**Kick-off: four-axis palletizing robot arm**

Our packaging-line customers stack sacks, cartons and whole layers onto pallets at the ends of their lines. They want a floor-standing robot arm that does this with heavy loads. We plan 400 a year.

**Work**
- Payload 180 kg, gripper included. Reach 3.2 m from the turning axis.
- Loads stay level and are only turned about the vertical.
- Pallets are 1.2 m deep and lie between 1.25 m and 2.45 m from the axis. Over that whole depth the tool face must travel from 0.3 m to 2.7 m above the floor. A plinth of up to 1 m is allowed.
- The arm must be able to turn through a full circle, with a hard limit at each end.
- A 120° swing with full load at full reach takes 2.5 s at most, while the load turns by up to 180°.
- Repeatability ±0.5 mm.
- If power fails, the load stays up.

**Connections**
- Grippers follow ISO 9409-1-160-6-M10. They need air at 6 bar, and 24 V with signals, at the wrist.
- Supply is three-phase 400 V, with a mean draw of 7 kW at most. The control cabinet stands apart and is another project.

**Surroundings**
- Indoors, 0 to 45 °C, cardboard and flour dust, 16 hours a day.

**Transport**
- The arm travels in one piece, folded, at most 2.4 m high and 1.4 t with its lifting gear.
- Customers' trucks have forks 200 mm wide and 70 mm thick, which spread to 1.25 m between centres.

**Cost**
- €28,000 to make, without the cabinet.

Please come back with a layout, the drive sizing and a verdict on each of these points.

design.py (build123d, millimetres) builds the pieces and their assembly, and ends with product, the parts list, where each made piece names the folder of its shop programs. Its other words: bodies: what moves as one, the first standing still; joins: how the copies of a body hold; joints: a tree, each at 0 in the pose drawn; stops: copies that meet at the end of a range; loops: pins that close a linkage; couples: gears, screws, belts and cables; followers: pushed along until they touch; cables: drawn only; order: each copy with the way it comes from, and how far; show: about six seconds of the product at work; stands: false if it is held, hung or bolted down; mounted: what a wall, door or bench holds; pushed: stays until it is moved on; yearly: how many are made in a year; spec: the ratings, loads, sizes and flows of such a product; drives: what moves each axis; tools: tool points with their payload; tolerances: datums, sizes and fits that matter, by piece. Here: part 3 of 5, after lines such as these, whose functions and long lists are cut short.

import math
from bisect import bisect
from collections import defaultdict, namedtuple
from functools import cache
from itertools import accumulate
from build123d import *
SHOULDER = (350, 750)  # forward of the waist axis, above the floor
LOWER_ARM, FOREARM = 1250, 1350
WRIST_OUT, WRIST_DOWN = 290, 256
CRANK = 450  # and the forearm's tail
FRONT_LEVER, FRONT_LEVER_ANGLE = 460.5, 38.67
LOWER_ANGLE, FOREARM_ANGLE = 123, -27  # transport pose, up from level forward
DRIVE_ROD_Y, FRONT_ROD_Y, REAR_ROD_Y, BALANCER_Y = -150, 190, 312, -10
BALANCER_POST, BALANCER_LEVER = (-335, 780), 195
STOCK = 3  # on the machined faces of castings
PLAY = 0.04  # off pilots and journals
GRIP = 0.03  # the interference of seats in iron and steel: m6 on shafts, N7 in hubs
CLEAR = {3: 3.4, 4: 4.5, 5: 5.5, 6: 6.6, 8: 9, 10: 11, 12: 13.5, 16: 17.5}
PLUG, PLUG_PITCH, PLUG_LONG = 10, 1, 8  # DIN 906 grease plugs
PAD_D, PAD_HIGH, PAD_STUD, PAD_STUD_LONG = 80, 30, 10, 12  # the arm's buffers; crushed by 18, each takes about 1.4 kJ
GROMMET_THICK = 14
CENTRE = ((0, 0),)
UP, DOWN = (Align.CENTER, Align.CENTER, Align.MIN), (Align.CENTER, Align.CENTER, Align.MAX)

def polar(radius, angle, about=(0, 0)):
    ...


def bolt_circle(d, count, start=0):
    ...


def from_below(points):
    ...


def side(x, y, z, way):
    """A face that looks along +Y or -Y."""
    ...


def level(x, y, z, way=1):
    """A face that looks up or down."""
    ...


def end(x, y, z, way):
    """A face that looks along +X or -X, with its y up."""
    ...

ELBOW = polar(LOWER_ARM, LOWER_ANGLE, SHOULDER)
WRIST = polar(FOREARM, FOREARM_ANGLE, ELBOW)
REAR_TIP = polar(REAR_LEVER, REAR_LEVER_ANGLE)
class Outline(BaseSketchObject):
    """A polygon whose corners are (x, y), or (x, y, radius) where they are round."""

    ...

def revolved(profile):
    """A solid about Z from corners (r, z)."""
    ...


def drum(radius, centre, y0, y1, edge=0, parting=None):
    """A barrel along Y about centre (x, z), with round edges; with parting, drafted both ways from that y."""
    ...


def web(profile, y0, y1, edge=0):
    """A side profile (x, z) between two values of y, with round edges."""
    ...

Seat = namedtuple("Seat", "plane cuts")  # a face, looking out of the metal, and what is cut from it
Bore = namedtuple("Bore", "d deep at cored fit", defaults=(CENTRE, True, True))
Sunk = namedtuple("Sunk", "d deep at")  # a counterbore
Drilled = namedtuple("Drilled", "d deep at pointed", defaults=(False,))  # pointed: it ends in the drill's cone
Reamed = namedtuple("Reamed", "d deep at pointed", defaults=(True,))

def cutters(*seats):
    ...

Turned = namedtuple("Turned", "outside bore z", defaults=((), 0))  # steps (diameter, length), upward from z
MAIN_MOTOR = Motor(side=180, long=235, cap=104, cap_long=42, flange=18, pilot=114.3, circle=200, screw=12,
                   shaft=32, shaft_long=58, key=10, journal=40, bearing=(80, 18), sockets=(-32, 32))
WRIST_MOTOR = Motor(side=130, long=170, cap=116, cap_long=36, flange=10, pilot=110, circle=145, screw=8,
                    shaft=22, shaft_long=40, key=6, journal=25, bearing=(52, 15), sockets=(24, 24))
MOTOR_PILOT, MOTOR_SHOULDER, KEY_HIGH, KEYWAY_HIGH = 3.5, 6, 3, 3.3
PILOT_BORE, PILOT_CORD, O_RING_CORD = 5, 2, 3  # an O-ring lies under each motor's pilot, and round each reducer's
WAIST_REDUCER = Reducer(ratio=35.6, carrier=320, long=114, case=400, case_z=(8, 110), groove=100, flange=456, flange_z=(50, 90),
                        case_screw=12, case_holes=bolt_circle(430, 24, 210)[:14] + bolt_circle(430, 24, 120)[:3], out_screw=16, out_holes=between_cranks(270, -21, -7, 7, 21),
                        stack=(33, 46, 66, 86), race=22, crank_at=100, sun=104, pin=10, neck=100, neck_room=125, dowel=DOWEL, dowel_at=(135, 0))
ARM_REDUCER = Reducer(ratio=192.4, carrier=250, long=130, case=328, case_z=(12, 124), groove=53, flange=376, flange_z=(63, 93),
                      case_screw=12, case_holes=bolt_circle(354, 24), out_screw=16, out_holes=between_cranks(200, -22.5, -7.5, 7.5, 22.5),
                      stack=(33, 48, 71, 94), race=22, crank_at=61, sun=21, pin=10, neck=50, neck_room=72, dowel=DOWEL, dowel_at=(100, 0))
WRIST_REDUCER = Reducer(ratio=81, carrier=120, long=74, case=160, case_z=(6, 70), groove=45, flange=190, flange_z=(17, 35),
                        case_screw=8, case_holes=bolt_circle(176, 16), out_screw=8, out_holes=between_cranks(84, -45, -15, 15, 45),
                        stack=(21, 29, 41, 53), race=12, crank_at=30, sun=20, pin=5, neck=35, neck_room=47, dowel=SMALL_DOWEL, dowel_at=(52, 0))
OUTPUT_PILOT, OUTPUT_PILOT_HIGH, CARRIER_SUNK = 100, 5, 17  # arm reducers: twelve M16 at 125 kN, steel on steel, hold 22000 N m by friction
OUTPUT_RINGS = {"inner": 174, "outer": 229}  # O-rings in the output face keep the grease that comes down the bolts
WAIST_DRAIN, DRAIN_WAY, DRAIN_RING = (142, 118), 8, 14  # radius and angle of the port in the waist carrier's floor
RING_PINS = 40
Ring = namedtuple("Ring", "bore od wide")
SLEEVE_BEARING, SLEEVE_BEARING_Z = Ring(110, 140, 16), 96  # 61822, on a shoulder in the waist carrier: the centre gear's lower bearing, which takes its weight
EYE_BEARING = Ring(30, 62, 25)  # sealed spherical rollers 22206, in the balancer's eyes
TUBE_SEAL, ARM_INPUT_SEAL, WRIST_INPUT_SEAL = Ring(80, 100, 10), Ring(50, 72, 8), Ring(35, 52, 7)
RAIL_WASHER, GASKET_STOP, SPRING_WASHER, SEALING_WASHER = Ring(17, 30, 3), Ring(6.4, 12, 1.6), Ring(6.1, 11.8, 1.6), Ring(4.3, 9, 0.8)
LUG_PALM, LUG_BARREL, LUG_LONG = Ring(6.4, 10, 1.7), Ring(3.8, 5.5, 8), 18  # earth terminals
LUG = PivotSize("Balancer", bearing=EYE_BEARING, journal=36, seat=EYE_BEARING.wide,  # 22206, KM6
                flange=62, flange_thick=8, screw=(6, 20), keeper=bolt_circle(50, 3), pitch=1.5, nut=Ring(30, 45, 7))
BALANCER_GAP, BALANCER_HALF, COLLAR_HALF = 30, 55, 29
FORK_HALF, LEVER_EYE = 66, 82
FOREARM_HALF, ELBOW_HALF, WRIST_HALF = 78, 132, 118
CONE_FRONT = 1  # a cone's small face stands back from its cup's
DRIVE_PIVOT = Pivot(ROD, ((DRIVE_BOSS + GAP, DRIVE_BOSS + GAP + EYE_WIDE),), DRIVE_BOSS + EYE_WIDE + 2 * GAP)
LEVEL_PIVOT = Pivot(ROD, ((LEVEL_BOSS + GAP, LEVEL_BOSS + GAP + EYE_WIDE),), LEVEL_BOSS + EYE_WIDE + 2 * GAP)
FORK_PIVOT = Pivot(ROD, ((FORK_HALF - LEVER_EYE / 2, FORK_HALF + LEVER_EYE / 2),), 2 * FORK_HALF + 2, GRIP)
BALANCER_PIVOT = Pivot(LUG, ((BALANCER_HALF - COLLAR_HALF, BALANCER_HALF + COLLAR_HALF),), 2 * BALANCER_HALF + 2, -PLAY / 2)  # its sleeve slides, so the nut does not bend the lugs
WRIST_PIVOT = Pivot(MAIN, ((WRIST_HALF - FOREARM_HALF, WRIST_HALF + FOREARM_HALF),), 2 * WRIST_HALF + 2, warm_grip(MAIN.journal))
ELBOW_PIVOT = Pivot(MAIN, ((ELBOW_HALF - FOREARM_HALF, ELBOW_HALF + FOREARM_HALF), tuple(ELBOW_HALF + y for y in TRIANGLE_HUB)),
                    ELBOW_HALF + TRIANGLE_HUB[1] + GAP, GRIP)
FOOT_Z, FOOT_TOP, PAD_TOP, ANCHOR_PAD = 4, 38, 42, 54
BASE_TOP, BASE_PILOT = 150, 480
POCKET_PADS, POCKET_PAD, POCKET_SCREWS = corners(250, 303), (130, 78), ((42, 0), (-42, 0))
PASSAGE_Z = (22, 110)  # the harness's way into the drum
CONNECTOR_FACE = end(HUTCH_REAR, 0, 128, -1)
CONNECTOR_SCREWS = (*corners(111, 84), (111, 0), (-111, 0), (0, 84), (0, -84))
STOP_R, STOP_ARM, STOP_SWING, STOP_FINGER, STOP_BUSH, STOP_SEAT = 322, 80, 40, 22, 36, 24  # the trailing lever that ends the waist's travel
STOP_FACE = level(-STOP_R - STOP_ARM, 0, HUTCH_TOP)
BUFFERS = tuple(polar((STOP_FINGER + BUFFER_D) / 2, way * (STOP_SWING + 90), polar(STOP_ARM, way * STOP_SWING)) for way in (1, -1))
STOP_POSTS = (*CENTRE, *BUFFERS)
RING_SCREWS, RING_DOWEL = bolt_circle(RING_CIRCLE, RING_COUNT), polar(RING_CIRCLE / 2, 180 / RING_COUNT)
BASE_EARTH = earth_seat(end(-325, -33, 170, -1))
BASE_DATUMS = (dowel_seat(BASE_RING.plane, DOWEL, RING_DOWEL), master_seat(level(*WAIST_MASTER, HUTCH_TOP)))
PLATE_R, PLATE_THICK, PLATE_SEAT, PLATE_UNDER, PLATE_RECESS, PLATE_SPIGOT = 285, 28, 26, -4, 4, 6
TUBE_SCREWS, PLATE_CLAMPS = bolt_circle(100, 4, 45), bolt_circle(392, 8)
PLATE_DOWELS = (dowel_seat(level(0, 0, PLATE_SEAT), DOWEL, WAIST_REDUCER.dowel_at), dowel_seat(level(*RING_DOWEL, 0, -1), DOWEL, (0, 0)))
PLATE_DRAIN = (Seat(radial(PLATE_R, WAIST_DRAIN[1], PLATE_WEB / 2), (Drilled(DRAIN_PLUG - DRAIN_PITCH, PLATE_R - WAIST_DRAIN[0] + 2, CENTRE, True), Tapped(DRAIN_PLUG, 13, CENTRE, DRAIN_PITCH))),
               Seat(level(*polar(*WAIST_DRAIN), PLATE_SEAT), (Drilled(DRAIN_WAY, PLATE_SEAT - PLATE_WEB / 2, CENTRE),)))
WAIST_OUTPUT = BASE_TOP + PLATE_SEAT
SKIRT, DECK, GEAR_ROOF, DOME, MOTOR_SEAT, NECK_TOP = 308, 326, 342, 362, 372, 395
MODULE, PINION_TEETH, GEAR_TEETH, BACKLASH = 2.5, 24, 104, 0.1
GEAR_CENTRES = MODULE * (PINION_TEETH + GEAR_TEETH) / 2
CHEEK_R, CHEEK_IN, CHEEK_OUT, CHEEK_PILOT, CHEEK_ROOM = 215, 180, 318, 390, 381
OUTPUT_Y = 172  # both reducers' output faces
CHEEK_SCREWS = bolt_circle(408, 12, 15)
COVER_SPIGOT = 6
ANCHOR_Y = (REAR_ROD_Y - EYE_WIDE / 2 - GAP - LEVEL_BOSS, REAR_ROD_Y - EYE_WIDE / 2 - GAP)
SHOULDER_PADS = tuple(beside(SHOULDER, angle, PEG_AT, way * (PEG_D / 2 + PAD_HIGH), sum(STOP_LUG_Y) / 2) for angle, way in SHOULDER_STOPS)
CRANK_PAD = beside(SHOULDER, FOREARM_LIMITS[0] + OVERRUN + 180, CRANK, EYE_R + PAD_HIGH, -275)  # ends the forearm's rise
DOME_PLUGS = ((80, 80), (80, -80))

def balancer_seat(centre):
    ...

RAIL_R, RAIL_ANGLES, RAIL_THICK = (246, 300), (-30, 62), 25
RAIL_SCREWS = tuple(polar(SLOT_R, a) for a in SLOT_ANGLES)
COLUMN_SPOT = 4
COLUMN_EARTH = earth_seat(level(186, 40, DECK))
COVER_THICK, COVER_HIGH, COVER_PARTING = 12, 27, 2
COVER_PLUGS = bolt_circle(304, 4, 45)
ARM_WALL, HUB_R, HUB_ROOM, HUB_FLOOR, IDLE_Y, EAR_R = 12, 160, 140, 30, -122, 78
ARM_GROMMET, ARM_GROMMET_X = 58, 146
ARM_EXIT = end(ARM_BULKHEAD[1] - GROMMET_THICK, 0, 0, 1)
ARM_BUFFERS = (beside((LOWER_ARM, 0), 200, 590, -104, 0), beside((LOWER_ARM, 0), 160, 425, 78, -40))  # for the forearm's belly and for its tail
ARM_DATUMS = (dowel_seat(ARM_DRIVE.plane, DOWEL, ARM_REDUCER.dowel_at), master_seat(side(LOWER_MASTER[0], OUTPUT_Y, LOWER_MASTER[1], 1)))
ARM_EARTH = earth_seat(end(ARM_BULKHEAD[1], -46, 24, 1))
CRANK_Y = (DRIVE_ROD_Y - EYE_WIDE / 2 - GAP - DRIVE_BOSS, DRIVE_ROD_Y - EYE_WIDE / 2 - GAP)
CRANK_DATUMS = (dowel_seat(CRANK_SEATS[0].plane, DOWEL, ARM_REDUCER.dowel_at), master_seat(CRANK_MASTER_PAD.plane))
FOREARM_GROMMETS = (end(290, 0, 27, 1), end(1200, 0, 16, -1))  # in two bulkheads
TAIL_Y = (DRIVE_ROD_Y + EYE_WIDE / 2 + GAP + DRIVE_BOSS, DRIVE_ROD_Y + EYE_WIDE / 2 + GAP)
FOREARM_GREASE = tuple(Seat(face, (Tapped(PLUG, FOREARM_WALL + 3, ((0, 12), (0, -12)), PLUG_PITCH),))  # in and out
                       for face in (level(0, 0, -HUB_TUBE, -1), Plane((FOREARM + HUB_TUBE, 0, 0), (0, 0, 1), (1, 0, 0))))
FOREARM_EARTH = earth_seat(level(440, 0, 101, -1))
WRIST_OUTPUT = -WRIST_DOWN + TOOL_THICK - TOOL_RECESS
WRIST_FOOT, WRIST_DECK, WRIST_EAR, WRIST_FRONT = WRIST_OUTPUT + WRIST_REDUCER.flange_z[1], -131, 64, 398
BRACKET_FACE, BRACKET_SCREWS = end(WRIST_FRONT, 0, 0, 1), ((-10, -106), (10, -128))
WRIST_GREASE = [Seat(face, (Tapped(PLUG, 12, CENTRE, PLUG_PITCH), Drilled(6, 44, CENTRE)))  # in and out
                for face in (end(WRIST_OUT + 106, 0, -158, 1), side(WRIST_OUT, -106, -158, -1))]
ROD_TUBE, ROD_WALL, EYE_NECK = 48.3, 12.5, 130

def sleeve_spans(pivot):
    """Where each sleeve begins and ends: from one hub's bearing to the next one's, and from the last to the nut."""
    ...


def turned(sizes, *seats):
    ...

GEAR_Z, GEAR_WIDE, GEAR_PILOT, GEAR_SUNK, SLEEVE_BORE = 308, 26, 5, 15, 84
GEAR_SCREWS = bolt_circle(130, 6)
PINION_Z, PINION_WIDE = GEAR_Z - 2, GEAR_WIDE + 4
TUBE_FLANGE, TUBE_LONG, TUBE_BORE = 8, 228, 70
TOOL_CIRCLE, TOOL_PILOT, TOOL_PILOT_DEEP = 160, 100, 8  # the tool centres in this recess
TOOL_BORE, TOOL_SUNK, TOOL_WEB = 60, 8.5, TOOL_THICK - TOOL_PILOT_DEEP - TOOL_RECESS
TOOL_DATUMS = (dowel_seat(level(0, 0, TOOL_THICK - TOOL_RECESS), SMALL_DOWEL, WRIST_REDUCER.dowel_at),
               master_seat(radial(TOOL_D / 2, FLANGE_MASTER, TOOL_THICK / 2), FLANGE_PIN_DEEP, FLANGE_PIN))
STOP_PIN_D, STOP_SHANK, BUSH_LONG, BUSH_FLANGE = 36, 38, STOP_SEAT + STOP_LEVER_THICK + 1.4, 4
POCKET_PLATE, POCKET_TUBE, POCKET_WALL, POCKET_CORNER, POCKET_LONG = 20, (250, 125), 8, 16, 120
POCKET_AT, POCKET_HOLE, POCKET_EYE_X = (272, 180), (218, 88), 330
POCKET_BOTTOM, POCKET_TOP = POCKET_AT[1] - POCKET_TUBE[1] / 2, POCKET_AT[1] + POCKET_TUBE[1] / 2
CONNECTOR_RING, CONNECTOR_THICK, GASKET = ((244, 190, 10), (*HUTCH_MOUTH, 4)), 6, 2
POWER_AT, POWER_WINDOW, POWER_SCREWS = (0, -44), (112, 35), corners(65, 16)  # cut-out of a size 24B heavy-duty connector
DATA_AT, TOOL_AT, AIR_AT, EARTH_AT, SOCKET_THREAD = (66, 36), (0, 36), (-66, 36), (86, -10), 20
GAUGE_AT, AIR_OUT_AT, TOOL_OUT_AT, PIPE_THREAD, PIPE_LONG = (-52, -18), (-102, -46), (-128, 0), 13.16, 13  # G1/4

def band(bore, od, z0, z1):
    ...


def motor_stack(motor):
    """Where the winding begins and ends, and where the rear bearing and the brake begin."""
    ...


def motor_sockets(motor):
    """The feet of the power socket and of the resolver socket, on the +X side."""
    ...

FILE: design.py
def make_motor_brake(motor):
    start, to, r, bore = motor_stack(motor)[3], motor.long - 6, 0.36 * motor.side, motor.journal / 2 - 4.5
    return revolved([(bore, start), (r, start), (r, start + 5), (r - 8, start + 5), (r - 8, start + 10), (r, start + 10), (r, to, 2), (bore, to)])


def make_motor_resolver(motor):
    return band(motor.journal - 9, motor.journal + 32, motor.long, motor.long + 22)


def make_motor_cap(motor):
    r, top = motor.cap / 2, motor.long + motor.cap_long
    return revolved([(r - 3, motor.long), (r, motor.long), (r - 2, top, 8), (0, top), (0, top - 3), (r - 5, top - 3, 5)])


# Angled, turnable motor connectors: the socket stands on z = 0 and looks along -Y, and its plug lies on it
Connector = namedtuple("Connector", "d high nose plug")
POWER_CONNECTOR, SMALL_CONNECTOR = Connector(42, 38, 40, 92), Connector(26, 26, 26, 50)  # M40, M23


def make_angle_socket(size):
    with BuildPart() as socket:
        Box(size.d + 2, size.d + 2, 5, align=UP)
        Cylinder(size.d / 2 - 2, size.high, align=UP)
        add(drum(size.d / 2, (0, size.high), -size.nose, size.d / 2 + 2, 4))
        add(drum(size.d / 2 - 5, (0, size.high), -size.nose - 14, 0))
    return socket.part


def make_cable_plug(size):
    r = size.d / 2
    profile = [(r - 5, 0), (r + 2, 0, 1), (r + 2, 22, 1), (r - 1, 22), (r - 1, size.plug - 16), (r - 4, size.plug - 14), (r - 4, size.plug, 2), (0, size.plug), (0, 14), (r - 5, 14)]
    with BuildPart() as plug:
        add(side(0, -size.nose, size.high, -1) * revolved(profile))
    return plug.part


# ---------------------------------------------------------------- bought: cycloidal reducers, z = 0 on the output face; teeth not drawn
def pilot_size(d):
    """A pilot less its play, which grows with its diameter."""
    return d - round(d / 4000, 2)


def cranks(reducer):
    return bolt_circle(2 * reducer.crank_at, 3)


def crank_sizes(reducer):
    """Diameters of a crankshaft's journals, cams and spur gear, and the cams' throw."""
    return round(0.3 * reducer.crank_at), round(0.45 * reducer.crank_at), 2 * reducer.crank_at - reducer.sun - 0.6, reducer.pin / 5


def bearing_places(reducer):
    """Where the output seal and the two main bearings begin."""
    return reducer.case_z[0], reducer.stack[1] - reducer.race - 1, reducer.stack[3] + 1


def pillars(reducer, grown=0):
    with BuildSketch() as sketch:
        Circle(0.47 * reducer.carrier + grown)
        Circle(max(0.3 * reducer.carrier, reducer.neck / 2 + 8) - grown, mode=Mode.SUBTRACT)
        with PolarLocations(0, 3):
            Outline(((2 * grown, 0), polar(reducer.carrier, -31, (2 * grown, 0)), polar(reducer.carrier, 31, (2 * grown, 0))), mode=Mode.SUBTRACT)
    return sketch.sketch


def make_reducer_case(reducer):
    bore = reducer.carrier + 2 * reducer.race
    with BuildPart() as case:
        add([band(bore, pilot_size(reducer.case), *reducer.case_z), band(bore, reducer.flange, *reducer.flange_z)])
        add(band(reducer.case - 1.6 * O_RING_CORD, reducer.case, reducer.groove - 2, reducer.groove + 2), mode=Mode.SUBTRACT)
        with BuildSketch(Plane.XY.offset(reducer.stack[1])):
            with PolarLocations(bore / 2, RING_PINS, 180 / RING_PINS):
                Circle(reducer.pin / 2)
        extrude(amount=reducer.stack[3] - reducer.stack[1] - 1)
        with BuildSketch():
            with Locations(*reducer.case_holes):
                Circle((reducer.case_screw if reducer is WAIST_REDUCER else CLEAR[reducer.case_screw]) / 2)
        extrude(amount=reducer.long, mode=Mode.SUBTRACT)
    return case.part


def make_reducer_carrier(reducer):
    gears, discs, _, hold = reducer.stack
    journal, _, spur, _ = crank_sizes(reducer)
    with BuildPart() as carrier:
        add([band(0, pilot_size(reducer.carrier), 0, discs - 0.5), band(reducer.neck_room, pilot_size(reducer.carrier), hold, reducer.long)])
        extrude(pillars(reducer), amount=hold)
        with Locations(*cranks(reducer)):
            add([band(0, spur + 3, gears - 1, discs - 0.5), band(0, journal, gears - 12, reducer.long)], mode=Mode.SUBTRACT)
        add([band(0, reducer.sun + 8, gears - 2.5, discs), band(0, 17, gears - 12, discs)], mode=Mode.SUBTRACT)  # clear of the input gear and its screw
        face = level(0, 0, 0, -1)
        add(cutters(Seat(face, (Reamed(reducer.dowel[0], reducer.dowel[1] / 2 + 1, (reducer.dowel_at,)),))), mode=Mode.SUBTRACT)
        if reducer is ARM_REDUCER:  # bolted through from the motor's side
            add(cutters(Seat(level(0, 0, reducer.long), (Sunk(25, CARRIER_SUNK, reducer.out_holes), Drilled(CLEAR[16], reducer.long, reducer.out_holes))),
                        Seat(face, (Bore(OUTPUT_PILOT, OUTPUT_PILOT_HIGH + 1),))), mode=Mode.SUBTRACT)
            add([band(d - O_RING_CORD - 4, d - O_RING_CORD + 4, 0, 0.8 * O_RING_CORD) for d in OUTPUT_RINGS.values()], mode=Mode.SUBTRACT)
        else:
            add(cutters(Seat(face, (Drilled(reducer.out_screw, gears - 2, reducer.out_holes),))), mode=Mode.SUBTRACT)
        if reducer is WRIST_REDUCER:  # its drain, reached through the tool flange
            add(band(0, PLUG, 0, gears), mode=Mode.SUBTRACT)
        if reducer is WAIST_REDUCER:
            add([band(0, SLEEVE_BORE, 0, discs), band(0, TUBE_SEAL.od, 0, TUBE_SEAL.wide + 1),
                 band(0, SLEEVE_BEARING.od + PLAY / 2, SLEEVE_BEARING_Z, reducer.long)], mode=Mode.SUBTRACT)
            with Locations(polar(*WAIST_DRAIN)):
                add([band(0, DRAIN_WAY, 0, gears), band(0, DRAIN_RING, 0, 0.8 * PILOT_CORD)], mode=Mode.SUBTRACT)
    return carrier.part


def make_reducer_bearing(reducer):
    """An angular-contact main bearing."""
    r, race = reducer.carrier / 2, reducer.race
    shape = ((0, 0), (0.3, 0), (0.3, 0.15), (0.7, 0.15), (0.7, 0), (1, 0), (1, 1), (0.7, 1), (0.7, 0.85), (0.3, 0.85), (0.3, 1), (0, 1))
    return revolved([(r + a * race, b * race) for a, b in shape])


def make_reducer_seal(reducer):
    return make_lip_seal(Ring(reducer.carrier, reducer.carrier + 2 * reducer.race, 8))


def make_cycloid_disc(reducer):
    _, cam, _, throw = crank_sizes(reducer)
    with BuildPart() as disc:
        with BuildSketch():
            Circle(reducer.carrier / 2 + reducer.race - reducer.pin / 2 - throw - 0.3)
            Circle(max(reducer.sun / 2 + throw + 3, 0.5 * reducer.crank_at, 21), mode=Mode.SUBTRACT)
            add(pillars(reducer, throw + 1), mode=Mode.SUBTRACT)
            with Locations(*cranks(reducer)):
                Circle(cam / 2, mode=Mode.SUBTRACT)
        extrude(amount=reducer.stack[2] - reducer.stack[1] - 1)
    return disc.part


def make_crankshaft(reducer):
    gears, first, second, hold = reducer.stack
    journal, cam, spur, throw = crank_sizes(reducer)
    with BuildPart() as shaft:
        add([band(0, journal, gears - 12, reducer.long - 2), band(0, spur, gears, first - 1)])
        add([Pos(throw, 0) * band(0, cam, first, second - 1), Pos(-throw, 0) * band(0, cam, second, hold - 1)])
    return shaft.part


def sun_tip(reducer):
    return reducer.stack[0] - 0.8


def make_input_gear(reducer, motor, motor_z):
    """The sun gear, with a keyed socket for the shaft of a motor whose flange is at motor_z. A screw draws it onto the shaft's shoulder."""
    floor, top = motor_z - motor.shaft_long - 1, motor_z - MOTOR_SHOULDER
    with BuildPart() as gear:
        add(turned(Turned(((reducer.sun, floor - 8 - sun_tip(reducer)), (reducer.neck - PLAY, top - floor + 8)), z=sun_tip(reducer))))
        with BuildSketch(Plane.XY.offset(floor)):
            Circle(motor.shaft / 2)
            Rectangle(motor.shaft / 2 + KEYWAY_HIGH, motor.key, align=(Align.MIN, Align.CENTER))
        extrude(amount=top - floor, mode=Mode.SUBTRACT)
        add(band(0, CLEAR[8], 0, floor), mode=Mode.SUBTRACT)
    return gear.part


SLEEVE_TOP = GEAR_Z - WAIST_OUTPUT


def make_input_sleeve():
    reducer, shoulder = WAIST_REDUCER, SLEEVE_BEARING_Z + SLEEVE_BEARING.wide
    with BuildPart() as sleeve:
        add([band(SLEEVE_BORE, reducer.neck - PLAY, reducer.stack[0], SLEEVE_TOP + GEAR_PILOT), band(SLEEVE_BORE, reducer.sun, sun_tip(reducer), reducer.stack[1] - 1),
             band(SLEEVE_BORE, SLEEVE_BEARING.bore + GRIP, SLEEVE_BEARING_Z, shoulder), band(SLEEVE_BORE, 118, shoulder, SLEEVE_TOP),
             band(SLEEVE_BORE, 148, reducer.long + 1, SLEEVE_TOP)])
        add(cutters(Seat(level(0, 0, SLEEVE_TOP), (Drilled(8, SLEEVE_TOP - reducer.long, GEAR_SCREWS),))), mode=Mode.SUBTRACT)
    return sleeve.part


# ---------------------------------------------------------------- bought: balancer, each part along X from its eye
BARREL, BARREL_BORE, BARREL_X, PISTON_ROD, PISTON_ROD_LONG, BALANCER_EYE = 74, 50, (50, 400), 30, 425, 42
EYE_RACE, EYE_COLLAR = 28, 40  # the radius of the bearing's ball-shaped race, and its inner ring's diameter
PORT_X, PORT_TURNS, PORT_THREAD = 315, (0, -85), 22
BALANCER_PORTS = [Rot(turn, 0, 0) * end(PORT_X, 0, 88, -1).location for turn in PORT_TURNS]


def balancer_eye():
    return drum(BALANCER_EYE, (0, 0), 5 - BALANCER_GAP, BALANCER_GAP - 5, 4)


def balancer_eye_room():
    """The bearing's seat; its two retaining rings are drawn as shoulders"""
    return [drum(EYE_BEARING.od / 2, (0, 0), -EYE_BEARING.wide / 2, EYE_BEARING.wide / 2), drum(EYE_BEARING.od / 2 - 3, (0, 0), -BALANCER_GAP, BALANCER_GAP)]


def make_spherical_outer_ring():
    half = EYE_BEARING.wide / 2
    with BuildPart() as ring:
        add(band(2 * EYE_RACE - 4, EYE_BEARING.od, -half, half))
        Sphere(EYE_RACE, mode=Mode.SUBTRACT)
        add([band(EYE_COLLAR + 0.2, EYE_BEARING.od - 2, way * (half - 2), way * (half - 0.5)) for way in (1, -1)])  # seals
    return ring.part


def make_spherical_inner_ring():
    """With its two rows of rollers, and the collars that centre it between the lugs; drawn as one"""
    with BuildPart() as ring:
        with Locations((0, 0, 5), (0, 0, -5)):
            with PolarLocations(EYE_RACE - 4.5, 14):
                Cylinder(4.6, 8)
        Sphere(EYE_RACE - PLAY, mode=Mode.INTERSECT)
        add(band(EYE_BEARING.bore, EYE_COLLAR, -COLLAR_HALF, COLLAR_HALF))
    return ring.part


def make_balancer_barrel():
    with BuildPart() as barrel:
        add(balancer_eye())
        with Locations(end(0, 0, 0, 1)):
            add([band(0, 46, 0, BARREL_X[0]), turned(Turned(((BARREL + 6, 40), (BARREL, 250), (BARREL + 6, 60)), z=BARREL_X[0]))])
            add([band(0, BARREL_BORE, BARREL_X[0] + 10, 325), band(0, PISTON_ROD, 320, BARREL_X[1])], mode=Mode.SUBTRACT)
        for turn in PORT_TURNS:  # a port block for each accumulator
            add(Rot(turn, 0, 0) * web(((PORT_X, 30), (PORT_X + 40, 30), (PORT_X + 40, 108, 12), (PORT_X, 108)), -18, 18))
        with Locations(Rot(PORT_TURNS[1], 0, 0) * level(PORT_X + 20, 0, 108).location):  # its pressure gauge
            Cylinder(17, 20, align=UP)
        with Locations(*BALANCER_PORTS):
            Cylinder(PORT_THREAD / 2, 18, align=DOWN, mode=Mode.SUBTRACT)
        add(balancer_eye_room(), mode=Mode.SUBTRACT)
    return barrel.part


def make_balancer_rod():
    with BuildPart() as rod:
        add(balancer_eye())
        with Locations(end(0, 0, 0, -1)):
            add([band(0, PISTON_ROD - 0.1, 0, PISTON_ROD_LONG), band(0, BARREL_BORE - 0.1, PISTON_ROD_LONG - 35, PISTON_ROD_LONG)])
        add(balancer_eye_room(), mode=Mode.SUBTRACT)
    return rod.part


def make_accumulator():
    with BuildPart() as bottle:
        add(revolved([(5, -14), (PORT_THREAD / 2, -14), (PORT_THREAD / 2, 0), (15, 0), (15, 16), (45, 26, 22), (45, 216, 30), (10, 216), (10, 232), (0, 232),
                      (0, 210), (39, 210, 24), (39, 31, 17), (5, 20)]))
    return bottle.part


# ---------------------------------------------------------------- bought: standard parts
def make_cap_screw(d, long):
    """ISO 4762."""
    head, key = {3: (5.5, 2.5), 4: (7, 3), 6: (10, 5), 8: (13, 6), 12: (18, 10), 16: (24, 14)}[d]
    with BuildPart() as screw:
        add(revolved([(0, -long), (d / 2 - 0.5, -long), (d / 2, 0.5 - long), (d / 2, 0), (head / 2, 0), (head / 2, 0.9 * d), (head / 2 - 0.1 * d, d), (0, d)]))
        with BuildSketch(Plane.XY.offset(d)):
            RegularPolygon(key / 2, 6, major_radius=False)
        extrude(amount=-0.55 * d, mode=Mode.SUBTRACT)
    return screw.part


def make_ring(size):
    return band(size.bore, size.od, 0, size.wide)


def raceway(size):
    """Radius and height of the rollers' middle, and their radius."""
    return (size.bearing.bore + size.bearing.od) / 4 + 0.5, 0.47 * size.bearing.wide, (size.bearing.od - size.bearing.bore) / 9


ROLLER_LEAN = 13


def make_taper_outer_ring(size):
    middle, high, roller = raceway(size)
    at = [middle + (roller + 0.04) / math.cos(math.radians(ROLLER_LEAN)) + (z - high) * math.tan(math.radians(ROLLER_LEAN)) for z in (0, size.cup)]
    return revolved([(at[0], 0), (size.bearing.od / 2, 0, 1), (size.bearing.od / 2, size.cup), (at[1], size.cup)])


def make_taper_inner_ring(size):
    middle, high, roller = raceway(size)
    bore, wide = size.bearing.bore / 2, size.bearing.wide
    with BuildPart() as ring:
        add(revolved([(bore, CONE_FRONT), (middle - roller - 0.07 * wide, CONE_FRONT), (middle - roller + 0.11 * wide, 0.86 * wide), (middle + 0.5, 0.86 * wide), (middle + 0.5, wide), (bore, wide, 1)]))
        with PolarLocations(middle, 18, 10):
            with Locations(Pos(0, 0, high) * Rot(0, ROLLER_LEAN, 0)):
                Cylinder(roller, 0.58 * wide)
    return ring.part


def make_ball_ring(size, outer, sealed=False):
    """A ring of a thin-section ball bearing; the inner one carries the balls."""
    pitch, ball = (size.bore + size.od) / 2, (size.od - size.bore) / 4
    with BuildPart() as ring:
        add(turned(Turned(((size.od if outer else pitch - 0.6 * ball, size.wide),), ((pitch + 0.6 * ball if outer else size.bore, size.wide),))))
        if sealed:
            add([band(pitch - 0.6 * ball + 0.2, pitch + ball, z, z + 1.5) for z in (2, size.wide - 3.5)])
        with Locations((0, 0, size.wide / 2)):
            if outer:
                Torus(pitch / 2, ball / 2 + 0.05, mode=Mode.SUBTRACT)
            else:
                with PolarLocations(pitch / 2, 24, 7.5):
                    Sphere(ball / 2)
    return ring.part


def make_lip_seal(size):
    """DIN 3760; its air side lies on z = 0, and its lip is drawn free, 1.1 into the shaft."""
    r = size.bore / 2 - 1.1
    room = size.od / 2 - r
    shape = ((0.2, 0), (0.93, 0), (1, 0.1), (1, 0.9), (0.93, 1), (0.72, 1), (0.72, 0.28), (0.3, 0.28), (0.36, 0.9), (0.2, 0.95), (0, 0.76), (0, 0.68), (0.18, 0.28))
    return revolved([(r + a * room, b * size.wide) for a, b in shape])


def make_lock_nut(size):
    """DIN 981, self-locking."""
    with BuildPart() as nut:
        add(turned(Turned(((size.od, size.wide),), ((size.bore, size.wide),))))
        with PolarLocations(size.od / 2, 4):
            Box(6, 7, size.wide, align=UP, mode=Mode.SUBTRACT)
    return nut.part


def make_nut_cap(size):
    r, top = 0.98 * size.od / 2, size.wide + 3
    return revolved([(r, 0.5), (r + 2, 0.5), (r + 2, top + 2, 4), (0, top + 2), (0, top), (r, top, 2)])


def make_o_ring(outer, cord):
    with BuildPart() as ring:
        Torus((outer - cord) / 2, cord / 2)
    return ring.part


def make_dowel(d, long):
    """The round half, p6, is pressed in; the other bears on two lands that look along Y."""
    shank, head, land = (d + GRIP / 2) / 2, (d - PLAY) / 2, d / 5
    with BuildPart() as dowel:
        add(revolved([(0, 0), (0.4 * d, 0), (shank, d / 10), (shank, long / 2), (head, long / 2), (head, long - d / 10), (0.4 * d, long), (0, long)]))
        with BuildSketch(Plane.XY.offset(long / 2)):
            Circle(d)
            Outline(((0.4 * d, 0), (land / 2, d / 2), (-land / 2, d / 2), (-0.4 * d, 0), (-land / 2, -d / 2), (land / 2, -d / 2)), mode=Mode.SUBTRACT)
        extrude(amount=long, mode=Mode.SUBTRACT)
    return dowel.part


def make_grease_plug(d=PLUG):
    with BuildPart() as plug:
        Cylinder(d / 2, PLUG_LONG, align=DOWN)
        with BuildSketch():
            RegularPolygon(d / 4, 6, major_radius=False)
        extrude(amount=-4, mode=Mode.SUBTRACT)
    return plug.part


def make_earth_terminal():
    with BuildPart() as lug:
        with BuildSketch():
            Circle(LUG_PALM.od / 2)
            Outline(((0, -LUG_PALM.od / 2), (LUG_LONG - LUG_BARREL.wide, -2), (LUG_LONG - LUG_BARREL.wide, 2), (0, LUG_PALM.od / 2)))
            Circle(LUG_PALM.bore / 2, mode=Mode.SUBTRACT)
        extrude(amount=LUG_PALM.wide)
        with Locations(end(LUG_LONG, 0, LUG_BARREL.od / 2 + 0.1, 1)):
            Cylinder(LUG_BARREL.od / 2, LUG_BARREL.wide + 2, align=DOWN)
            Cylinder(LUG_BARREL.bore / 2, LUG_BARREL.wide, align=DOWN, mode=Mode.SUBTRACT)
    return lug.part


def make_arm_buffer():
    return revolved([(0, -PAD_STUD_LONG), (PAD_STUD / 2, -PAD_STUD_LONG), (PAD_STUD / 2, 0), (PAD_D / 2, 0), (PAD_D / 2 - 3, PAD_HIGH, 4), (0, PAD_HIGH)])


def make_standoff(d, long):
    with BuildPart() as standoff:
        with BuildSketch():
            RegularPolygon({3: 5.5, 4: 7}[d] / 2, 6, major_radius=False)
        extrude(amount=long)
        Cylinder(d / 2, 6, align=DOWN)
        add(band(0, d, long - 3 * d + 1, long), mode=Mode.SUBTRACT)
    return standoff.part


def make_grommet(d, holes, high=0):
    """A rubber insert that grips each cable, 1 over a bored hole or, with high, 3 over a cast window: holes are ((x, y), diameter)."""
    with BuildPart() as grommet:
        with BuildSketch():
            if high:
                Rectangle(d + 3, high + 3)
            else:
                Circle(d / 2 + 0.5)
            for at, cable in holes:
                with Locations(at):
                    Circle(cable / 2, mode=Mode.SUBTRACT)
        extrude(amount=GROMMET_THICK)
    return grommet.part


PANEL_BACK = 16  # how far a panel socket reaches behind its flange


def make_power_connector():
    long, wide = POWER_WINDOW
    with BuildPart() as housing:
        with BuildSketch():
            RectangleRounded(140, 44, 4)
            with Locations(*POWER_SCREWS):
                Circle(CLEAR[4] / 2, mode=Mode.SUBTRACT)
        extrude(amount=4)
        with BuildSketch():
            RectangleRounded(long + 6, wide + 6, 5)
        extrude(amount=28)
        with BuildSketch():
            RectangleRounded(long - 2, wide - 2, 3)
        extrude(amount=-PANEL_BACK)
        with BuildSketch(Plane.XY.offset(28)):
            RectangleRounded(long, wide, 3)
            with GridLocations(13, 10, 8, 3):
                Rectangle(3, 3, mode=Mode.SUBTRACT)
        extrude(amount=-12, mode=Mode.SUBTRACT)
    return housing.part


def make_panel_socket():
    return revolved([(0, -PANEL_BACK), (SOCKET_THREAD / 2, -PANEL_BACK), (SOCKET_THREAD / 2, 0), (14, 0), (14, 4), (11.5, 4), (11.5, 22), (9.5, 22), (9.5, 12), (0, 12)])


def make_air_fitting(thread, long):
    with BuildPart() as fitting:
        with BuildSketch():
            RegularPolygon(thread / 2 + 2.5, 6, major_radius=False)
        extrude(amount=7)
        add([band(0, thread, -long, 0), band(0, 17, 7, 22)])
        add(band(0, 7, -long, 22), mode=Mode.SUBTRACT)
    return fitting.part


def make_nut(d, flats, high):
    with BuildPart() as nut:
        with BuildSketch():
            RegularPolygon(flats / 2, 6, major_radius=False)
            Circle(d / 2, mode=Mode.SUBTRACT)
        extrude(amount=high)
    return nut.part


MANIFOLD_DEEP = 24


def make_air_manifold():
    """It lies behind the wrist bracket, in that piece's coordinates."""
    with BuildPart() as block:
        with BuildSketch():
            SlotCenterPoint([(a + b) / 2 for a, b in zip(GAUGE_AT, AIR_OUT_AT)], GAUGE_AT, 24)
        extrude(amount=-MANIFOLD_DEEP)
        with BuildSketch(Plane.XY.offset(-12)):
            SlotCenterPoint([(a + b) / 2 for a, b in zip(GAUGE_AT, AIR_OUT_AT)], GAUGE_AT, 8)
        extrude(amount=-7, mode=Mode.SUBTRACT)
        add(cutters(Seat(Plane.XY, (Drilled(PIPE_THREAD, 13, (GAUGE_AT, AIR_OUT_AT)), Drilled(7, MANIFOLD_DEEP, (AIR_OUT_AT,))))), mode=Mode.SUBTRACT)
    return block.part


GAUGE_D, GAUGE_HIGH = 58, 26

def make_gauge_case():
    r = GAUGE_D / 2
    return revolved([(0, -PIPE_LONG), (PIPE_THREAD / 2, -PIPE_LONG), (PIPE_THREAD / 2, 0), (9, 0), (9, 4), (r, 4, 2), (r, GAUGE_HIGH), (r - 3, GAUGE_HIGH),
                     (r - 3, GAUGE_HIGH - 1), (r - 2, GAUGE_HIGH - 1), (r - 2, GAUGE_HIGH - 2), (0, GAUGE_HIGH - 2)])


def make_gauge_dial():
    with BuildPart() as dial:
        add(band(0, GAUGE_D - 4, GAUGE_HIGH - 2, GAUGE_HIGH - 1))
        with BuildSketch(Plane.XY.offset(GAUGE_HIGH - 1)):
            with PolarLocations(22, 11, -45, 270, endpoint=True):
                Rectangle(5, 1)
            Outline(((6, 3), (3, 6), (-12, -12)))
        extrude(amount=0.6)
    return dial.part


# ---------------------------------------------------------------- where each copy sits, what it moves with, and when it goes in
PLACES, BODIES, JOINS, ORDER, EARTHS = defaultdict(list), defaultdict(list), [], [], {}
FLIP = Rot(180, 0, 0)


def link(point, angle=0, y=0):
    """The frame of a link whose origin lies at point (forward, up) and which rises by angle; the robot faces -y."""
    return Rot(0, 0, -90) * Pos(point[0], y, point[1]) * Rot(0, -angle, 0)


def spot(frame, *point):
    return [round(v, 3) for v in (frame * Pos(*point)).position]


def heading(frame, *way):
    return [round(v, 6) for v in ((frame * Pos(*way)).position - frame.position).normalized()]


def copies(name, moves_with, *places):
    names = [f"{name}-{len(PLACES[name]) + k + 1}" for k in range(len(places))]
    PLACES[name] += places
    BODIES[moves_with] += names
    return names


def step(steps, names, way=None, travel=0):
    steps.append({"put": names, "from": way, "travel": travel} if steps else {"put": names})
    return names[0]


def fit(steps, name, moves_with, place, travel=0, way=(0, 0, 1), join=None):
    """One copy, which comes in along its own axis, and is joined as (other copy, how)."""
    copy = step(steps, copies(name, moves_with, place), heading(place, *way), travel)
    if join:
        JOINS.append([copy, *join])
    return copy


def fit_group(steps, name, parts, way, travel):
    steps.append({"group": name, "steps": parts})
    step(steps, ["@" + name], way, travel)


def screws(steps, d, long, moves_with, face, holes, lift=0, beyond=5):
    return step(steps, copies(f"Screw M{d}x{long}", moves_with, *(face * Pos(x, y, lift) for x, y in holes)), heading(face, 0, 0, 1), long + beyond)


def washers(steps, name, moves_with, face, holes, lift=0):
    step(steps, copies(name, moves_with, *(face * Pos(x, y, lift) for x, y in holes)), heading(face, 0, 0, 1), 40)


def fit_earth(steps, name, moves_with, face, long=12):
    """A ring terminal under a screw of its own; its leads leave along the face's x."""
    EARTHS[name] = face
    fit(steps, "Earth terminal", moves_with, face, 20)
    fit(steps, "Spring washer", moves_with, face * Pos(0, 0, LUG_PALM.wide), 20)
    screws(steps, 6, long, moves_with, face, CENTRE, LUG_PALM.wide + SPRING_WASHER.wide)


def motor_unit(name, motor, moves_with, rotor, frame, plug_turn=0, rotor_turn=0):
    """The copies of one servo motor, and the frames of its two sockets."""
    sockets = [frame * foot * Rot(0, 0, plug_turn) for foot in motor_sockets(motor)]
    names = [copy for part in ("housing", "stator", "brake", "resolver", "cap") for copy in copies(f"{name} motor {part}", moves_with, frame)]
    names += copies(f"{name} motor bearing", moves_with, frame * Pos(0, 0, 2), frame * Pos(0, 0, motor_stack(motor)[2]))
    names += copies(f"{name} motor power socket", moves_with, sockets[0]) + copies(f"{name} motor signal socket", moves_with, sockets[1])
    if motor is MAIN_MOTOR:
        names += copies("Main motor screw", moves_with, *(frame * side(0, way * motor.side / 2, motor.long / 2, way).location for way in (1, -1)))
    return names + copies(f"{name} motor rotor", rotor, frame * Rot(0, 0, rotor_turn)), sockets


def fit_dowel(steps, name, moves_with, frame, seat, into):
    hole = seat.cuts[0]
    x, y = hole.at[0]
    fit(steps, name, moves_with, frame * seat.plane.location * Pos(x, y, -hole.deep) * Rot(0, 0, math.degrees(math.atan2(y, x))), 40, join=(into, "press"))


def geared_motor(name, unit, rotor, reducer, frame, screw):
    """The steps that draw a reducer's input gear onto its motor's keyed shaft, on the bench."""
    parts = []
    step(parts, unit)
    fit(parts, f"{name} reducer input gear", rotor, frame, 70, (0, 0, -1))
    screws(parts, 8, screw, rotor, frame * Pos(0, 0, sun_tip(reducer)) * FLIP, CENTRE)
    return parts


def fit_pilot_ring(steps, name, moves_with, seat):
    fit(steps, f"{name} pilot O-ring", moves_with, seat * Pos(0, 0, -(MOTOR_PILOT + PILOT_BORE) / 2), 20)


def reducer_unit(name, reducer, case, carrier, frame, carrier_turn=0):
    """The copies of one reducer, without its input gear."""
    inner, throw = frame * Rot(0, 0, carrier_turn), crank_sizes(reducer)[3]
    seal, *bearings = (frame * Pos(0, 0, z) for z in bearing_places(reducer))
    return [*copies(f"{name} reducer case", case, frame), *copies(f"{name} reducer bearing", case, *bearings), *copies(f"{name} reducer seal", case, seal),
            *copies(f"{name} reducer O-ring", case, frame * Pos(0, 0, reducer.groove)),
            *copies(f"{name} reducer carrier", carrier, inner), *copies(f"{name} reducer crankshaft", carrier, *(inner * Pos(x, y) for x, y in cranks(reducer))),
            *copies(f"{name} reducer disc", carrier, inner * Pos(throw, 0, reducer.stack[1]), inner * Pos(-throw, 0, reducer.stack[2]))]


def fit_bearings(steps, spacer, pivot, frame, hub, hub_body, pin_body, index=0):
    """Both taper rollers of a hub, their spacer and their seals. Cones and spacer wait on a mandrel, which the pin pushes out."""
    size, (start, to) = pivot.size, pivot.hubs[index]
    for second, face in enumerate((frame * Pos(0, 0, start) * FLIP, frame * Pos(0, 0, to))):
        if second:
            fit(steps, spacer, pin_body, frame * Pos(0, 0, start + size.seat - CONE_FRONT), to - start)
        seat = face * Pos(0, 0, -size.seat)
        pair = copies(f"{size.name} bearing outer ring", hub_body, seat) + copies(f"{size.name} bearing inner ring", pin_body, seat)
        JOINS.append([step(steps, pair, heading(face, 0, 0, 1), 50), hub, "press"])
        fit(steps, f"{size.name} pivot seal", hub_body, face * FLIP, 20, (0, 0, -1), (hub, "press"))


def fit_pin(steps, name, pivot, frame, moves_with):
    fit(steps, name, moves_with, frame, pivot.nut_at + 25, (0, 0, -1))
    screws(steps, *pivot.size.screw, moves_with, frame * FLIP, pivot.size.keeper, pivot.size.flange_thick)


def fit_sleeve(name, pivot, frame, moves_with, index=-1, ear=None):
    """In a fork's far ear the sleeve is pressed, and so closes on the pin."""
    start, to = sleeve_spans(pivot)[index]
    fit(ORDER, name, moves_with, frame * Pos(0, 0, start), pivot.nut_at - start + 20, join=ear and (ear, "press"))
    if to == pivot.nut_at:
        nut = fit(ORDER, f"{pivot.size.name} lock nut", moves_with, frame * Pos(0, 0, to), 16)
        fit(ORDER, f"{pivot.size.name} nut cap", moves_with, frame * Pos(0, 0, to), 16, join=(nut, "press"))


def fit_rod(name, frame, tube, rod_end, long, neck, way, pivot=None, pins=()):
    """Welds a rod and brings it in; where its eyes turn on pins (frame, body) it gets bearings. Gives its two ends."""
    parts = []
    middle = fit(parts, tube, name, frame * Pos(neck, 0))
    ends = [fit(parts, rod_end, name, place, 40, (-1, 0, 0), (middle, "weld")) for place in (frame, frame * Pos(long, 0) * Rot(0, 180, 0))]
    for eye, (at, holder) in zip(ends, pins):
        fit_bearings(parts, "Eye spacer", pivot, at, eye, name, holder)
    fit_group(ORDER, name, parts, way, 200)
    return ends


def fit_socket(steps, name, moves_with, panel, thick, at):
    fit(steps, name, moves_with, panel * Pos(*at, thick), 30)
    fit(steps, "Panel nut", moves_with, panel * Pos(*at) * FLIP, 20)


FLOOR = link((0, 0))
ARM_FRAME, CRANK_FRAME = link(SHOULDER, LOWER_ANGLE), link(SHOULDER, FOREARM_ANGLE + 180)
FOREARM_FRAME, TRIANGLE_FRAME, WRIST_FRAME = link(ELBOW, FOREARM_ANGLE), link(ELBOW), link(WRIST)
CRANK_TIP, LEVER_TIP = polar(-CRANK, FOREARM_ANGLE, SHOULDER), polar(FRONT_LEVER, FRONT_LEVER_ANGLE, ELBOW)
BALANCER_TIP = polar(BALANCER_LEVER, LOWER_ANGLE + 90, SHOULDER)
BALANCER_ANGLE = math.degrees(math.atan2(BALANCER_TIP[1] - BALANCER_POST[1], BALANCER_TIP[0] - BALANCER_POST[0]))
ABOVE, ACROSS, BEHIND = [0, 0, 1], [1, 0, 0], [0, 1, 0]

# base, with its waist stop, fork pockets and connector plate
fit(ORDER, "Base", "base", FLOOR)
STOP_FRAME = FLOOR * STOP_FACE.location
for x, y in BUFFERS:
    fit(ORDER, "Waist buffer", "base", STOP_FRAME * Pos(x, y), 30)
fit(ORDER, "Stop lever", "stop lever", STOP_FRAME, 30)
for post in STOP_POSTS:
    fit(ORDER, "Stop bush", "base", STOP_FRAME * Pos(*post, BUSH_LONG - STOP_SEAT) * FLIP, 60, (0, 0, -1),
        join=(f"Waist buffer-{BUFFERS.index(post) + 1}", "press") if post in BUFFERS else None)
screws(ORDER, 12, 65, "base", STOP_FRAME, STOP_POSTS, BUSH_LONG + BUSH_FLANGE - STOP_SEAT)
for number, (x, y) in enumerate(POCKET_PADS, 1):
    pad, parts = FLOOR * Pos(x, y, PAD_TOP) * Rot(0, 0, math.copysign(90, y)), []
    upright = pad * Rot(90, 0, 0)
    foot = fit(parts, "Pocket foot", "base", pad)
    arm = fit(parts, "Pocket arm", "base", upright * Pos(0, 0, -POCKET_PLATE / 2), 30, (0, 1, 0), (foot, "weld"))
    tube = fit(parts, "Pocket tube", "base", upright * Pos(*POCKET_AT, -POCKET_LONG / 2), 150, (0, 1, 0), (arm, "weld"))
    fit(parts, "Pocket eye", "base", upright * Pos(POCKET_EYE_X, POCKET_TOP, -POCKET_PLATE / 2), 30, (0, 1, 0), (tube, "weld"))
    fit_group(ORDER, f"fork pocket {number}", parts, ABOVE, 250)
    screws(ORDER, 16, 40, "base", FLOOR * Pos(x, y, PAD_TOP), POCKET_SCREWS, POCKET_PLATE)
PANEL, parts = FLOOR * CONNECTOR_FACE.location * Pos(0, 0, GASKET_STOP.wide), []
BASE_ENTRY = FLOOR * end(-282, 0, sum(PASSAGE_Z) / 2, -1).location
fit(ORDER, "Base grommet", "base", BASE_ENTRY, 150, (0, 0, -1), ("Base-1", "press"))
fit_earth(ORDER, "base", "base", FLOOR * BASE_EARTH.plane.location * Rot(0, 0, -90))
fit(ORDER, "Connector gasket", "base", FLOOR * CONNECTOR_FACE.location, 20)
washers(ORDER, "Gasket stop washer", "base", FLOOR * CONNECTOR_FACE.location, CONNECTOR_SCREWS)
fit(parts, "Connector plate", "base", PANEL)
fit(parts, "Motor connector", "base", PANEL * Pos(*POWER_AT, CONNECTOR_THICK), 30)
screws(parts, 4, 10, "base", PANEL * Pos(*POWER_AT), POWER_SCREWS, CONNECTOR_THICK + 4)
for name, at in (("Data socket", DATA_AT), ("Signal socket", TOOL_AT), ("Air inlet", AIR_AT)):
    fit_socket(parts, name, "base", PANEL, CONNECTOR_THICK, at)
fit_earth(parts, "plate", "base", PANEL * Pos(*EARTH_AT) * Rot(0, 0, 180) * FLIP, 20)
fit(parts, "Earth nut", "base", PANEL * Pos(*EARTH_AT, CONNECTOR_THICK), 20)  # the screw's end is the stud for the cabinet's bonding lead
fit_group(ORDER, "connector plate", parts, BEHIND, 50)
screws(ORDER, 6, 20, "base", PANEL, CONNECTOR_SCREWS, CONNECTOR_THICK)

# waist drive, built on its plate
PLATE, WAIST_FRAME, parts = FLOOR * Pos(0, 0, BASE_TOP), FLOOR * Pos(0, 0, WAIST_OUTPUT), []
UNDER_PLATE = PLATE * Pos(0, 0, PLATE_UNDER) * FLIP
fit(parts, "Waist plate", "base", PLATE)
fit(parts, "Drain plug", "base", PLATE * PLATE_DRAIN[0].plane.location * Pos(0, 0, -1), 20)
fit_dowel(parts, "Dowel 12x30", "base", PLATE, PLATE_DOWELS[0], "Waist plate-1")
fit(parts, "Drain O-ring", "base", WAIST_FRAME * Pos(*polar(*WAIST_DRAIN), 0.4 * PILOT_CORD), 20)
seat = WAIST_FRAME * Pos(0, 0, SLEEVE_BEARING_Z)
step(parts, reducer_unit("Waist", WAIST_REDUCER, "column", "base", WAIST_FRAME) + copies("Waist reducer input gear", "centre gear", WAIST_FRAME)
     + copies("Waist reducer input bearing inner ring", "centre gear", seat) + copies("Waist reducer input bearing outer ring", "base", seat)
     + copies("Waist reducer tube seal", "base", WAIST_FRAME * Pos(0, 0, 1)), ABOVE, 50)
screws(parts, 16, 55, "base", UNDER_PLATE, WAIST_REDUCER.out_holes)
fit(parts, "Cable tube", "base", UNDER_PLATE * FLIP, 260, (0, 0, -1))
screws(parts, 6, 20, "base", UNDER_PLATE, TUBE_SCREWS, TUBE_FLANGE)
fit(parts, "Centre gear", "centre gear", FLOOR * Pos(0, 0, GEAR_Z), 90)
screws(parts, 8, 25, "centre gear", FLOOR, GEAR_SCREWS, GEAR_Z + GEAR_WIDE - GEAR_SUNK)
seat = FLOOR * Pos(0, 0, GEAR_ROOF)
step(parts, copies("Gear bearing inner ring", "centre gear", seat) + copies("Gear bearing outer ring", "column", seat), ABOVE, 50)
JOINS.append(["Gear bearing inner ring-1", "Centre gear-1", "press"])
fit_dowel(ORDER, "Dowel 12x30", "base", FLOOR, BASE_DATUMS[0], "Base-1")
fit_group(ORDER, "waist drive", parts, ABOVE, 200)
screws(ORDER, 12, 50, "base", PLATE, RING_SCREWS, PLATE_THICK)

# column and motor 1
RAIL, parts, rail = FLOOR * Pos(0, 0, SKIRT - RAIL_THICK), [], []
fit(parts, "Column", "column", FLOOR)
fit(rail, "Stop rail", "column", RAIL)
fit(rail, "Stop pin", "column", RAIL * Pos(STOP_R, 0, RAIL_THICK) * FLIP, 50, (0, 0, -1), ("Stop rail-1", "press"))
fit_group(parts, "stop rail", rail, [0, 0, -1], 60)
washers(parts, "Rail washer", "column", RAIL * FLIP, from_below(RAIL_SCREWS))
screws(parts, 16, 50, "column", RAIL * FLIP, from_below(RAIL_SCREWS), RAIL_WASHER.wide)
for name, face in (*(("Shoulder buffer", pad) for pad in SHOULDER_PADS), ("Elbow buffer", CRANK_PAD)):
    fit(parts, name, "column", FLOOR * face.location, 20)
fit_earth(parts, "column", "column", FLOOR * COLUMN_EARTH.plane.location * Rot(0, 0, -90))
fit_group(ORDER, "column", parts, ABOVE, 200)
screws(ORDER, 12, 80, "column", FLOOR, WAIST_REDUCER.case_holes, DECK - COLUMN_SPOT, 750)
fit(ORDER, "Tube seal", "column", FLOOR * Pos(0, 0, NECK_TOP - 24) * FLIP, 50, (0, 0, -1), ("Column-1", "press"))
fit(ORDER, "Cable tower", "column", FLOOR * Pos(0, 0, NECK_TOP), 50, join=("Column-1", "press"))
step(ORDER, copies("Grease plug", "column", *(FLOOR * Pos(x, y, DOME) for x, y in DOME_PLUGS)), ABOVE, 20)
PINION, parts, SOCKETS = FLOOR * Pos(-GEAR_CENTRES, 0, PINION_Z) * Rot(0, 0, 180 / PINION_TEETH), [], {}
seat = FLOOR * Pos(-GEAR_CENTRES, 0, MOTOR_SEAT)
unit, SOCKETS[1] = motor_unit("Main", MAIN_MOTOR, "column", "waist rotor", seat * Rot(0, 0, 90), -90, 180 / PINION_TEETH - 90)
step(parts, unit)
fit(parts, "Waist pinion", "waist rotor", PINION, 70, (0, 0, -1))
fit(parts, "Pinion washer", "waist rotor", PINION * FLIP, 20)
screws(parts, 8, 30, "waist rotor", PINION * FLIP, CENTRE, 4)
fit_pilot_ring(ORDER, "Main", "column", seat)
fit_group(ORDER, "waist motor", parts, ABOVE, 750)
screws(ORDER, 12, 35, "column", seat, bolt_circle(MAIN_MOTOR.circle, 4, 45), MAIN_MOTOR.flange)

# lower arm and crank, lowered between the cheeks together
seat, parts, crank = ARM_FRAME * side(0, IDLE_Y, 0, 1).location, [], []
fit(parts, "Lower arm", "lower arm", ARM_FRAME)
ARM_ENTRY = ARM_FRAME * end(ARM_GROMMET_X, BALANCER_Y, 0, 1).location
fit(parts, "Arm grommet", "lower arm", ARM_ENTRY, 330, (0, 0, -1), ("Lower arm-1", "press"))
fit(parts, "Arm grommet", "lower arm", ARM_FRAME * ARM_EXIT.location, 600, join=("Lower arm-1", "press"))
fit_earth(parts, "lower arm", "lower arm", ARM_FRAME * ARM_EARTH.plane.location * Rot(0, 0, -90))
for face in ARM_BUFFERS:
    fit(parts, "Elbow buffer", "lower arm", ARM_FRAME * face.location, 20)
fit(crank, "Crank", "crank", CRANK_FRAME)
step(crank, copies("Crank bearing inner ring", "crank", seat) + copies("Crank bearing outer ring", "lower arm", seat), heading(seat, 0, 0, 1), 50)
JOINS.append(["Crank bearing inner ring-1", "Crank-1", "press"])
fit_group(parts, "crank", crank, heading(seat, 0, 0, -1), 60)
fit_group(ORDER, "lower arm", parts, ABOVE, 600)

# shoulder drive on the left cheek, elbow drive on the right one
ARM_MOTOR_Z = CHEEK_OUT + COVER_HIGH - OUTPUT_Y
for axis, way, output, rotor, angle, datums in ((2, 1, "lower arm", "shoulder rotor", LOWER_ANGLE, ARM_DATUMS), (3, -1, "crank", "elbow rotor", FOREARM_ANGLE + 180, CRANK_DATUMS)):
    face = FLOOR * side(SHOULDER[0], way * OUTPUT_Y, SHOULDER[1], way).location
    cheek, outward, parts = face * Pos(0, 0, CHEEK_OUT - OUTPUT_Y), heading(face, 0, 0, 1), []
    fit_dowel(ORDER, "Dowel 12x30", output, link(SHOULDER, angle), datums[0], f"{output.capitalize()}-1")
    for name in OUTPUT_RINGS:
        fit(ORDER, f"Output {name} O-ring", output, face * Pos(0, 0, 0.4 * O_RING_CORD), 170)
    step(ORDER, reducer_unit("Arm", ARM_REDUCER, "column", output, face, -way * angle), outward, 170)
    screws(ORDER, 12, 50, "column", face, ARM_REDUCER.case_holes, ARM_REDUCER.flange_z[1])
    sunk = face * Rot(0, 0, -way * angle) * Pos(0, 0, ARM_REDUCER.long - CARRIER_SUNK)
    screws(ORDER, 16, 140, output, sunk, ARM_REDUCER.out_holes)
    fit(ORDER, "Motor plate O-ring", "column", cheek * Pos(0, 0, -COVER_SPIGOT - 0.4 * O_RING_CORD), 50)
    cover = fit(parts, "Motor plate", "column", cheek)
    fit(parts, "Arm input seal", "column", cheek * Pos(0, 0, COVER_HIGH - 13) * FLIP, 30, (0, 0, -1), (cover, "press"))
    step(parts, copies("Grease plug", "column", *(cheek * Pos(x, y, COVER_THICK + STOCK) for x, y in COVER_PLUGS)), outward, 20)
    fit_group(ORDER, f"motor plate {axis}", parts, outward, 60)
    screws(ORDER, 8, 25, "column", cheek, CHEEK_SCREWS, COVER_THICK)
    unit, SOCKETS[axis] = motor_unit("Main", MAIN_MOTOR, "column", rotor, face * Pos(0, 0, ARM_MOTOR_Z) * Rot(0, 0, way * 90))
    fit_pilot_ring(ORDER, "Main", "column", face * Pos(0, 0, ARM_MOTOR_Z))
    fit_group(ORDER, f"motor {axis}", geared_motor("Arm", unit, rotor, ARM_REDUCER, face * Rot(0, 0, way * 90), 100), outward, 170)
    screws(ORDER, 12, 40, "column", face, bolt_circle(MAIN_MOTOR.circle, 4, 45), ARM_MOTOR_Z + MAIN_MOTOR.flange)

# balancer: with its oil side open, each pin slides through lugs and bearing by hand, and its nut clamps the inner ring
BARREL_FRAME, PISTON_FRAME = link(BALANCER_POST, BALANCER_ANGLE, BALANCER_Y), link(BALANCER_TIP, BALANCER_ANGLE, BALANCER_Y)
ORDER.append({"put": copies("Balancer barrel", "balancer", BARREL_FRAME) + copies("Balancer rod", "balancer rod", PISTON_FRAME)
              + copies("Balancer accumulator", "balancer", *(BARREL_FRAME * port for port in BALANCER_PORTS))
              + [copy for eye, held, holder in ((BARREL_FRAME, "balancer", "column"), (PISTON_FRAME, "balancer rod", "lower arm"))
                 for ring, moves_with in (("outer", held), ("inner", holder)) for copy in copies(f"Balancer bearing {ring} ring", moves_with, eye * side(0, 0, 0, 1).location)],
              "path": [[0, 0, 60], [0, 110, 70], [0, 700, 500]]})
for holder, frame, centre in (("column", FLOOR, BALANCER_POST), ("lower arm", ARM_FRAME, (0, BALANCER_LEVER))):
    face = frame * balancer_seat(centre).plane.location
    axle, (start, to) = face * FLIP, sleeve_spans(BALANCER_PIVOT)[0]
    for names, across in ((copies("Balancer pin", holder, axle), to + LUG.nut.wide + 4),
                          (copies("Screw M6x20", holder, *(face * Pos(x, y, LUG.flange_thick) for x, y in LUG.keeper)), 116),
                          (copies("Balancer sleeve", holder, axle * Pos(0, 0, start)), -45), (copies("Balancer lock nut", holder, axle * Pos(0, 0, to)), -30)):
        ORDER.append({"put": names, "path": [[across, 0, 0], [1400 * v for v in heading(ARM_FRAME, 1, 0, 0)]]})

# forearm
ELBOW_AXLE, WRIST_AXLE = ARM_FRAME * side(LOWER_ARM, -ELBOW_HALF, 0, 1).location, WRIST_FRAME * side(0, -WRIST_HALF, 0, 1).location
FRONT_ROD = link(LEVER_TIP, FOREARM_ANGLE, FRONT_ROD_Y)
FORK_AXLES, parts = [FRONT_ROD * side(x, -FORK_HALF, 0, 1).location for x in (0, FOREARM)], []
fit(parts, "Forearm", "forearm", FOREARM_FRAME)
fit_earth(parts, "forearm", "forearm", FOREARM_FRAME * FOREARM_EARTH.plane.location * Rot(0, 0, 180))
for face in FOREARM_GROMMETS:  # each comes up through the nearest window
    place = FOREARM_FRAME * face.location
    grommet = copies("Arm grommet", "forearm", place * Rot(0, 0, 90 - 90 * face.z_dir.X))
    parts.append({"put": grommet, "path": [[120 * v for v in heading(place, 0, 0, 1)], [160 * v for v in heading(place, 0, -1, 0)]]})
    JOINS.append([*grommet, "Forearm-1", "press"])
for port in FOREARM_GREASE:
    face = FOREARM_FRAME * port.plane.location
    step(parts, copies("Grease plug", "forearm", *(face * Pos(x, y, -1) for x, y in port.cuts[0].at)), heading(face, 0, 0, 1), 50)
fit_bearings(parts, "Forearm spacer", ELBOW_PIVOT, ELBOW_AXLE, "Forearm-1", "forearm", "lower arm")
fit_bearings(parts, "Forearm spacer", WRIST_PIVOT, WRIST_AXLE, "Forearm-1", "forearm", "wrist")
fit_group(ORDER, "forearm", parts, ABOVE, 400)
fit_pin(ORDER, "Elbow shaft", ELBOW_PIVOT, ELBOW_AXLE, "lower arm")
fit_sleeve("Elbow sleeve", ELBOW_PIVOT, ELBOW_AXLE, "lower arm", 0, "Lower arm-1")

# drive rod, from the crank to the forearm's tail
DRIVE_PINS = [(CRANK_FRAME * side(CRANK, CRANK_Y[0], 0, 1).location, "crank"), (FOREARM_FRAME * side(-CRANK, TAIL_Y[0], 0, -1).location, "forearm")]
fit_rod("drive rod", link(CRANK_TIP, LOWER_ANGLE, DRIVE_ROD_Y), "Rod tube", "Rod eye", LOWER_ARM, EYE_NECK, BEHIND, DRIVE_PIVOT, DRIVE_PINS)
for place in DRIVE_PINS:
    fit_pin(ORDER, "Drive pin", DRIVE_PIVOT, *place)
    fit_sleeve("Eye sleeve", DRIVE_PIVOT, *place)

# triangle
LEVEL_PINS = [(frame * side(REAR_TIP[0], ANCHOR_Y[0], REAR_TIP[1], 1).location, holder) for frame, holder in ((link(SHOULDER), "column"), (TRIANGLE_FRAME, "triangle"))]
parts = []
fit(parts, "Triangle", "triangle", TRIANGLE_FRAME)
fit_pin(parts, "Level pin", LEVEL_PIVOT, *LEVEL_PINS[1])
fit_bearings(parts, "Triangle spacer", ELBOW_PIVOT, ELBOW_AXLE, "Triangle-1", "triangle", "lower arm", 1)
fit_bearings(parts, "Lever spacer", FORK_PIVOT, FORK_AXLES[0], "Triangle-1", "triangle", "front rod")
fit_group(ORDER, "triangle", parts, ACROSS, 160)
fit_sleeve("Triangle sleeve", ELBOW_PIVOT, ELBOW_AXLE, "lower arm")

# wrist, built on the bench
AXIS_4, BRACKET, parts = WRIST_FRAME * Pos(WRIST_OUT, 0), WRIST_FRAME * BRACKET_FACE.location, []
TOOL = AXIS_4 * Pos(0, 0, -WRIST_DOWN)
fit(parts, "Wrist housing", "wrist", WRIST_FRAME)
fit_bearings(parts, "Lever spacer", FORK_PIVOT, FORK_AXLES[1], "Wrist housing-1", "wrist", "front rod")
fit(parts, "Wrist input seal", "wrist", AXIS_4 * Pos(0, 0, WRIST_DECK - 10) * FLIP, 40, (0, 0, -1), ("Wrist housing-1", "press"))
step(parts, reducer_unit("Wrist", WRIST_REDUCER, "wrist", "flange", AXIS_4 * Pos(0, 0, WRIST_OUTPUT)), [0, 0, -1], 100)
fit(parts, "Grease plug", "flange", AXIS_4 * Pos(0, 0, WRIST_OUTPUT) * FLIP, 20)
screws(parts, 8, 35, "wrist", AXIS_4 * Pos(0, 0, WRIST_OUTPUT + WRIST_REDUCER.flange_z[0]) * FLIP, WRIST_REDUCER.case_holes)
flange = []
fit(flange, "Tool flange", "flange", TOOL)
fit_dowel(flange, "Dowel 6x16", "flange", TOOL, TOOL_DATUMS[0], "Tool flange-1")
fit_group(parts, "tool flange", flange, [0, 0, -1], 30)
screws(parts, 8, 25, "flange", TOOL * FLIP, WRIST_REDUCER.out_holes, -TOOL_PILOT_DEEP - TOOL_SUNK)
unit, SOCKETS[4] = motor_unit("Wrist", WRIST_MOTOR, "wrist", "flange rotor", AXIS_4 * Pos(0, 0, WRIST_DECK) * Rot(0, 0, -90), -120)
fit_pilot_ring(parts, "Wrist", "wrist", AXIS_4 * Pos(0, 0, WRIST_DECK))
fit_group(parts, "motor 4", geared_motor("Wrist", unit, "flange rotor", WRIST_REDUCER, AXIS_4 * Pos(0, 0, WRIST_OUTPUT) * Rot(0, 0, -90), 55), ABOVE, 600)
screws(parts, 8, 25, "wrist", AXIS_4, bolt_circle(WRIST_MOTOR.circle, 4, 45), WRIST_DECK + WRIST_MOTOR.flange)
for port in WRIST_GREASE:
    fit(parts, "Grease plug", "wrist", WRIST_FRAME * port.plane.location * Pos(0, 0, -2.5), 20)
fittings = []
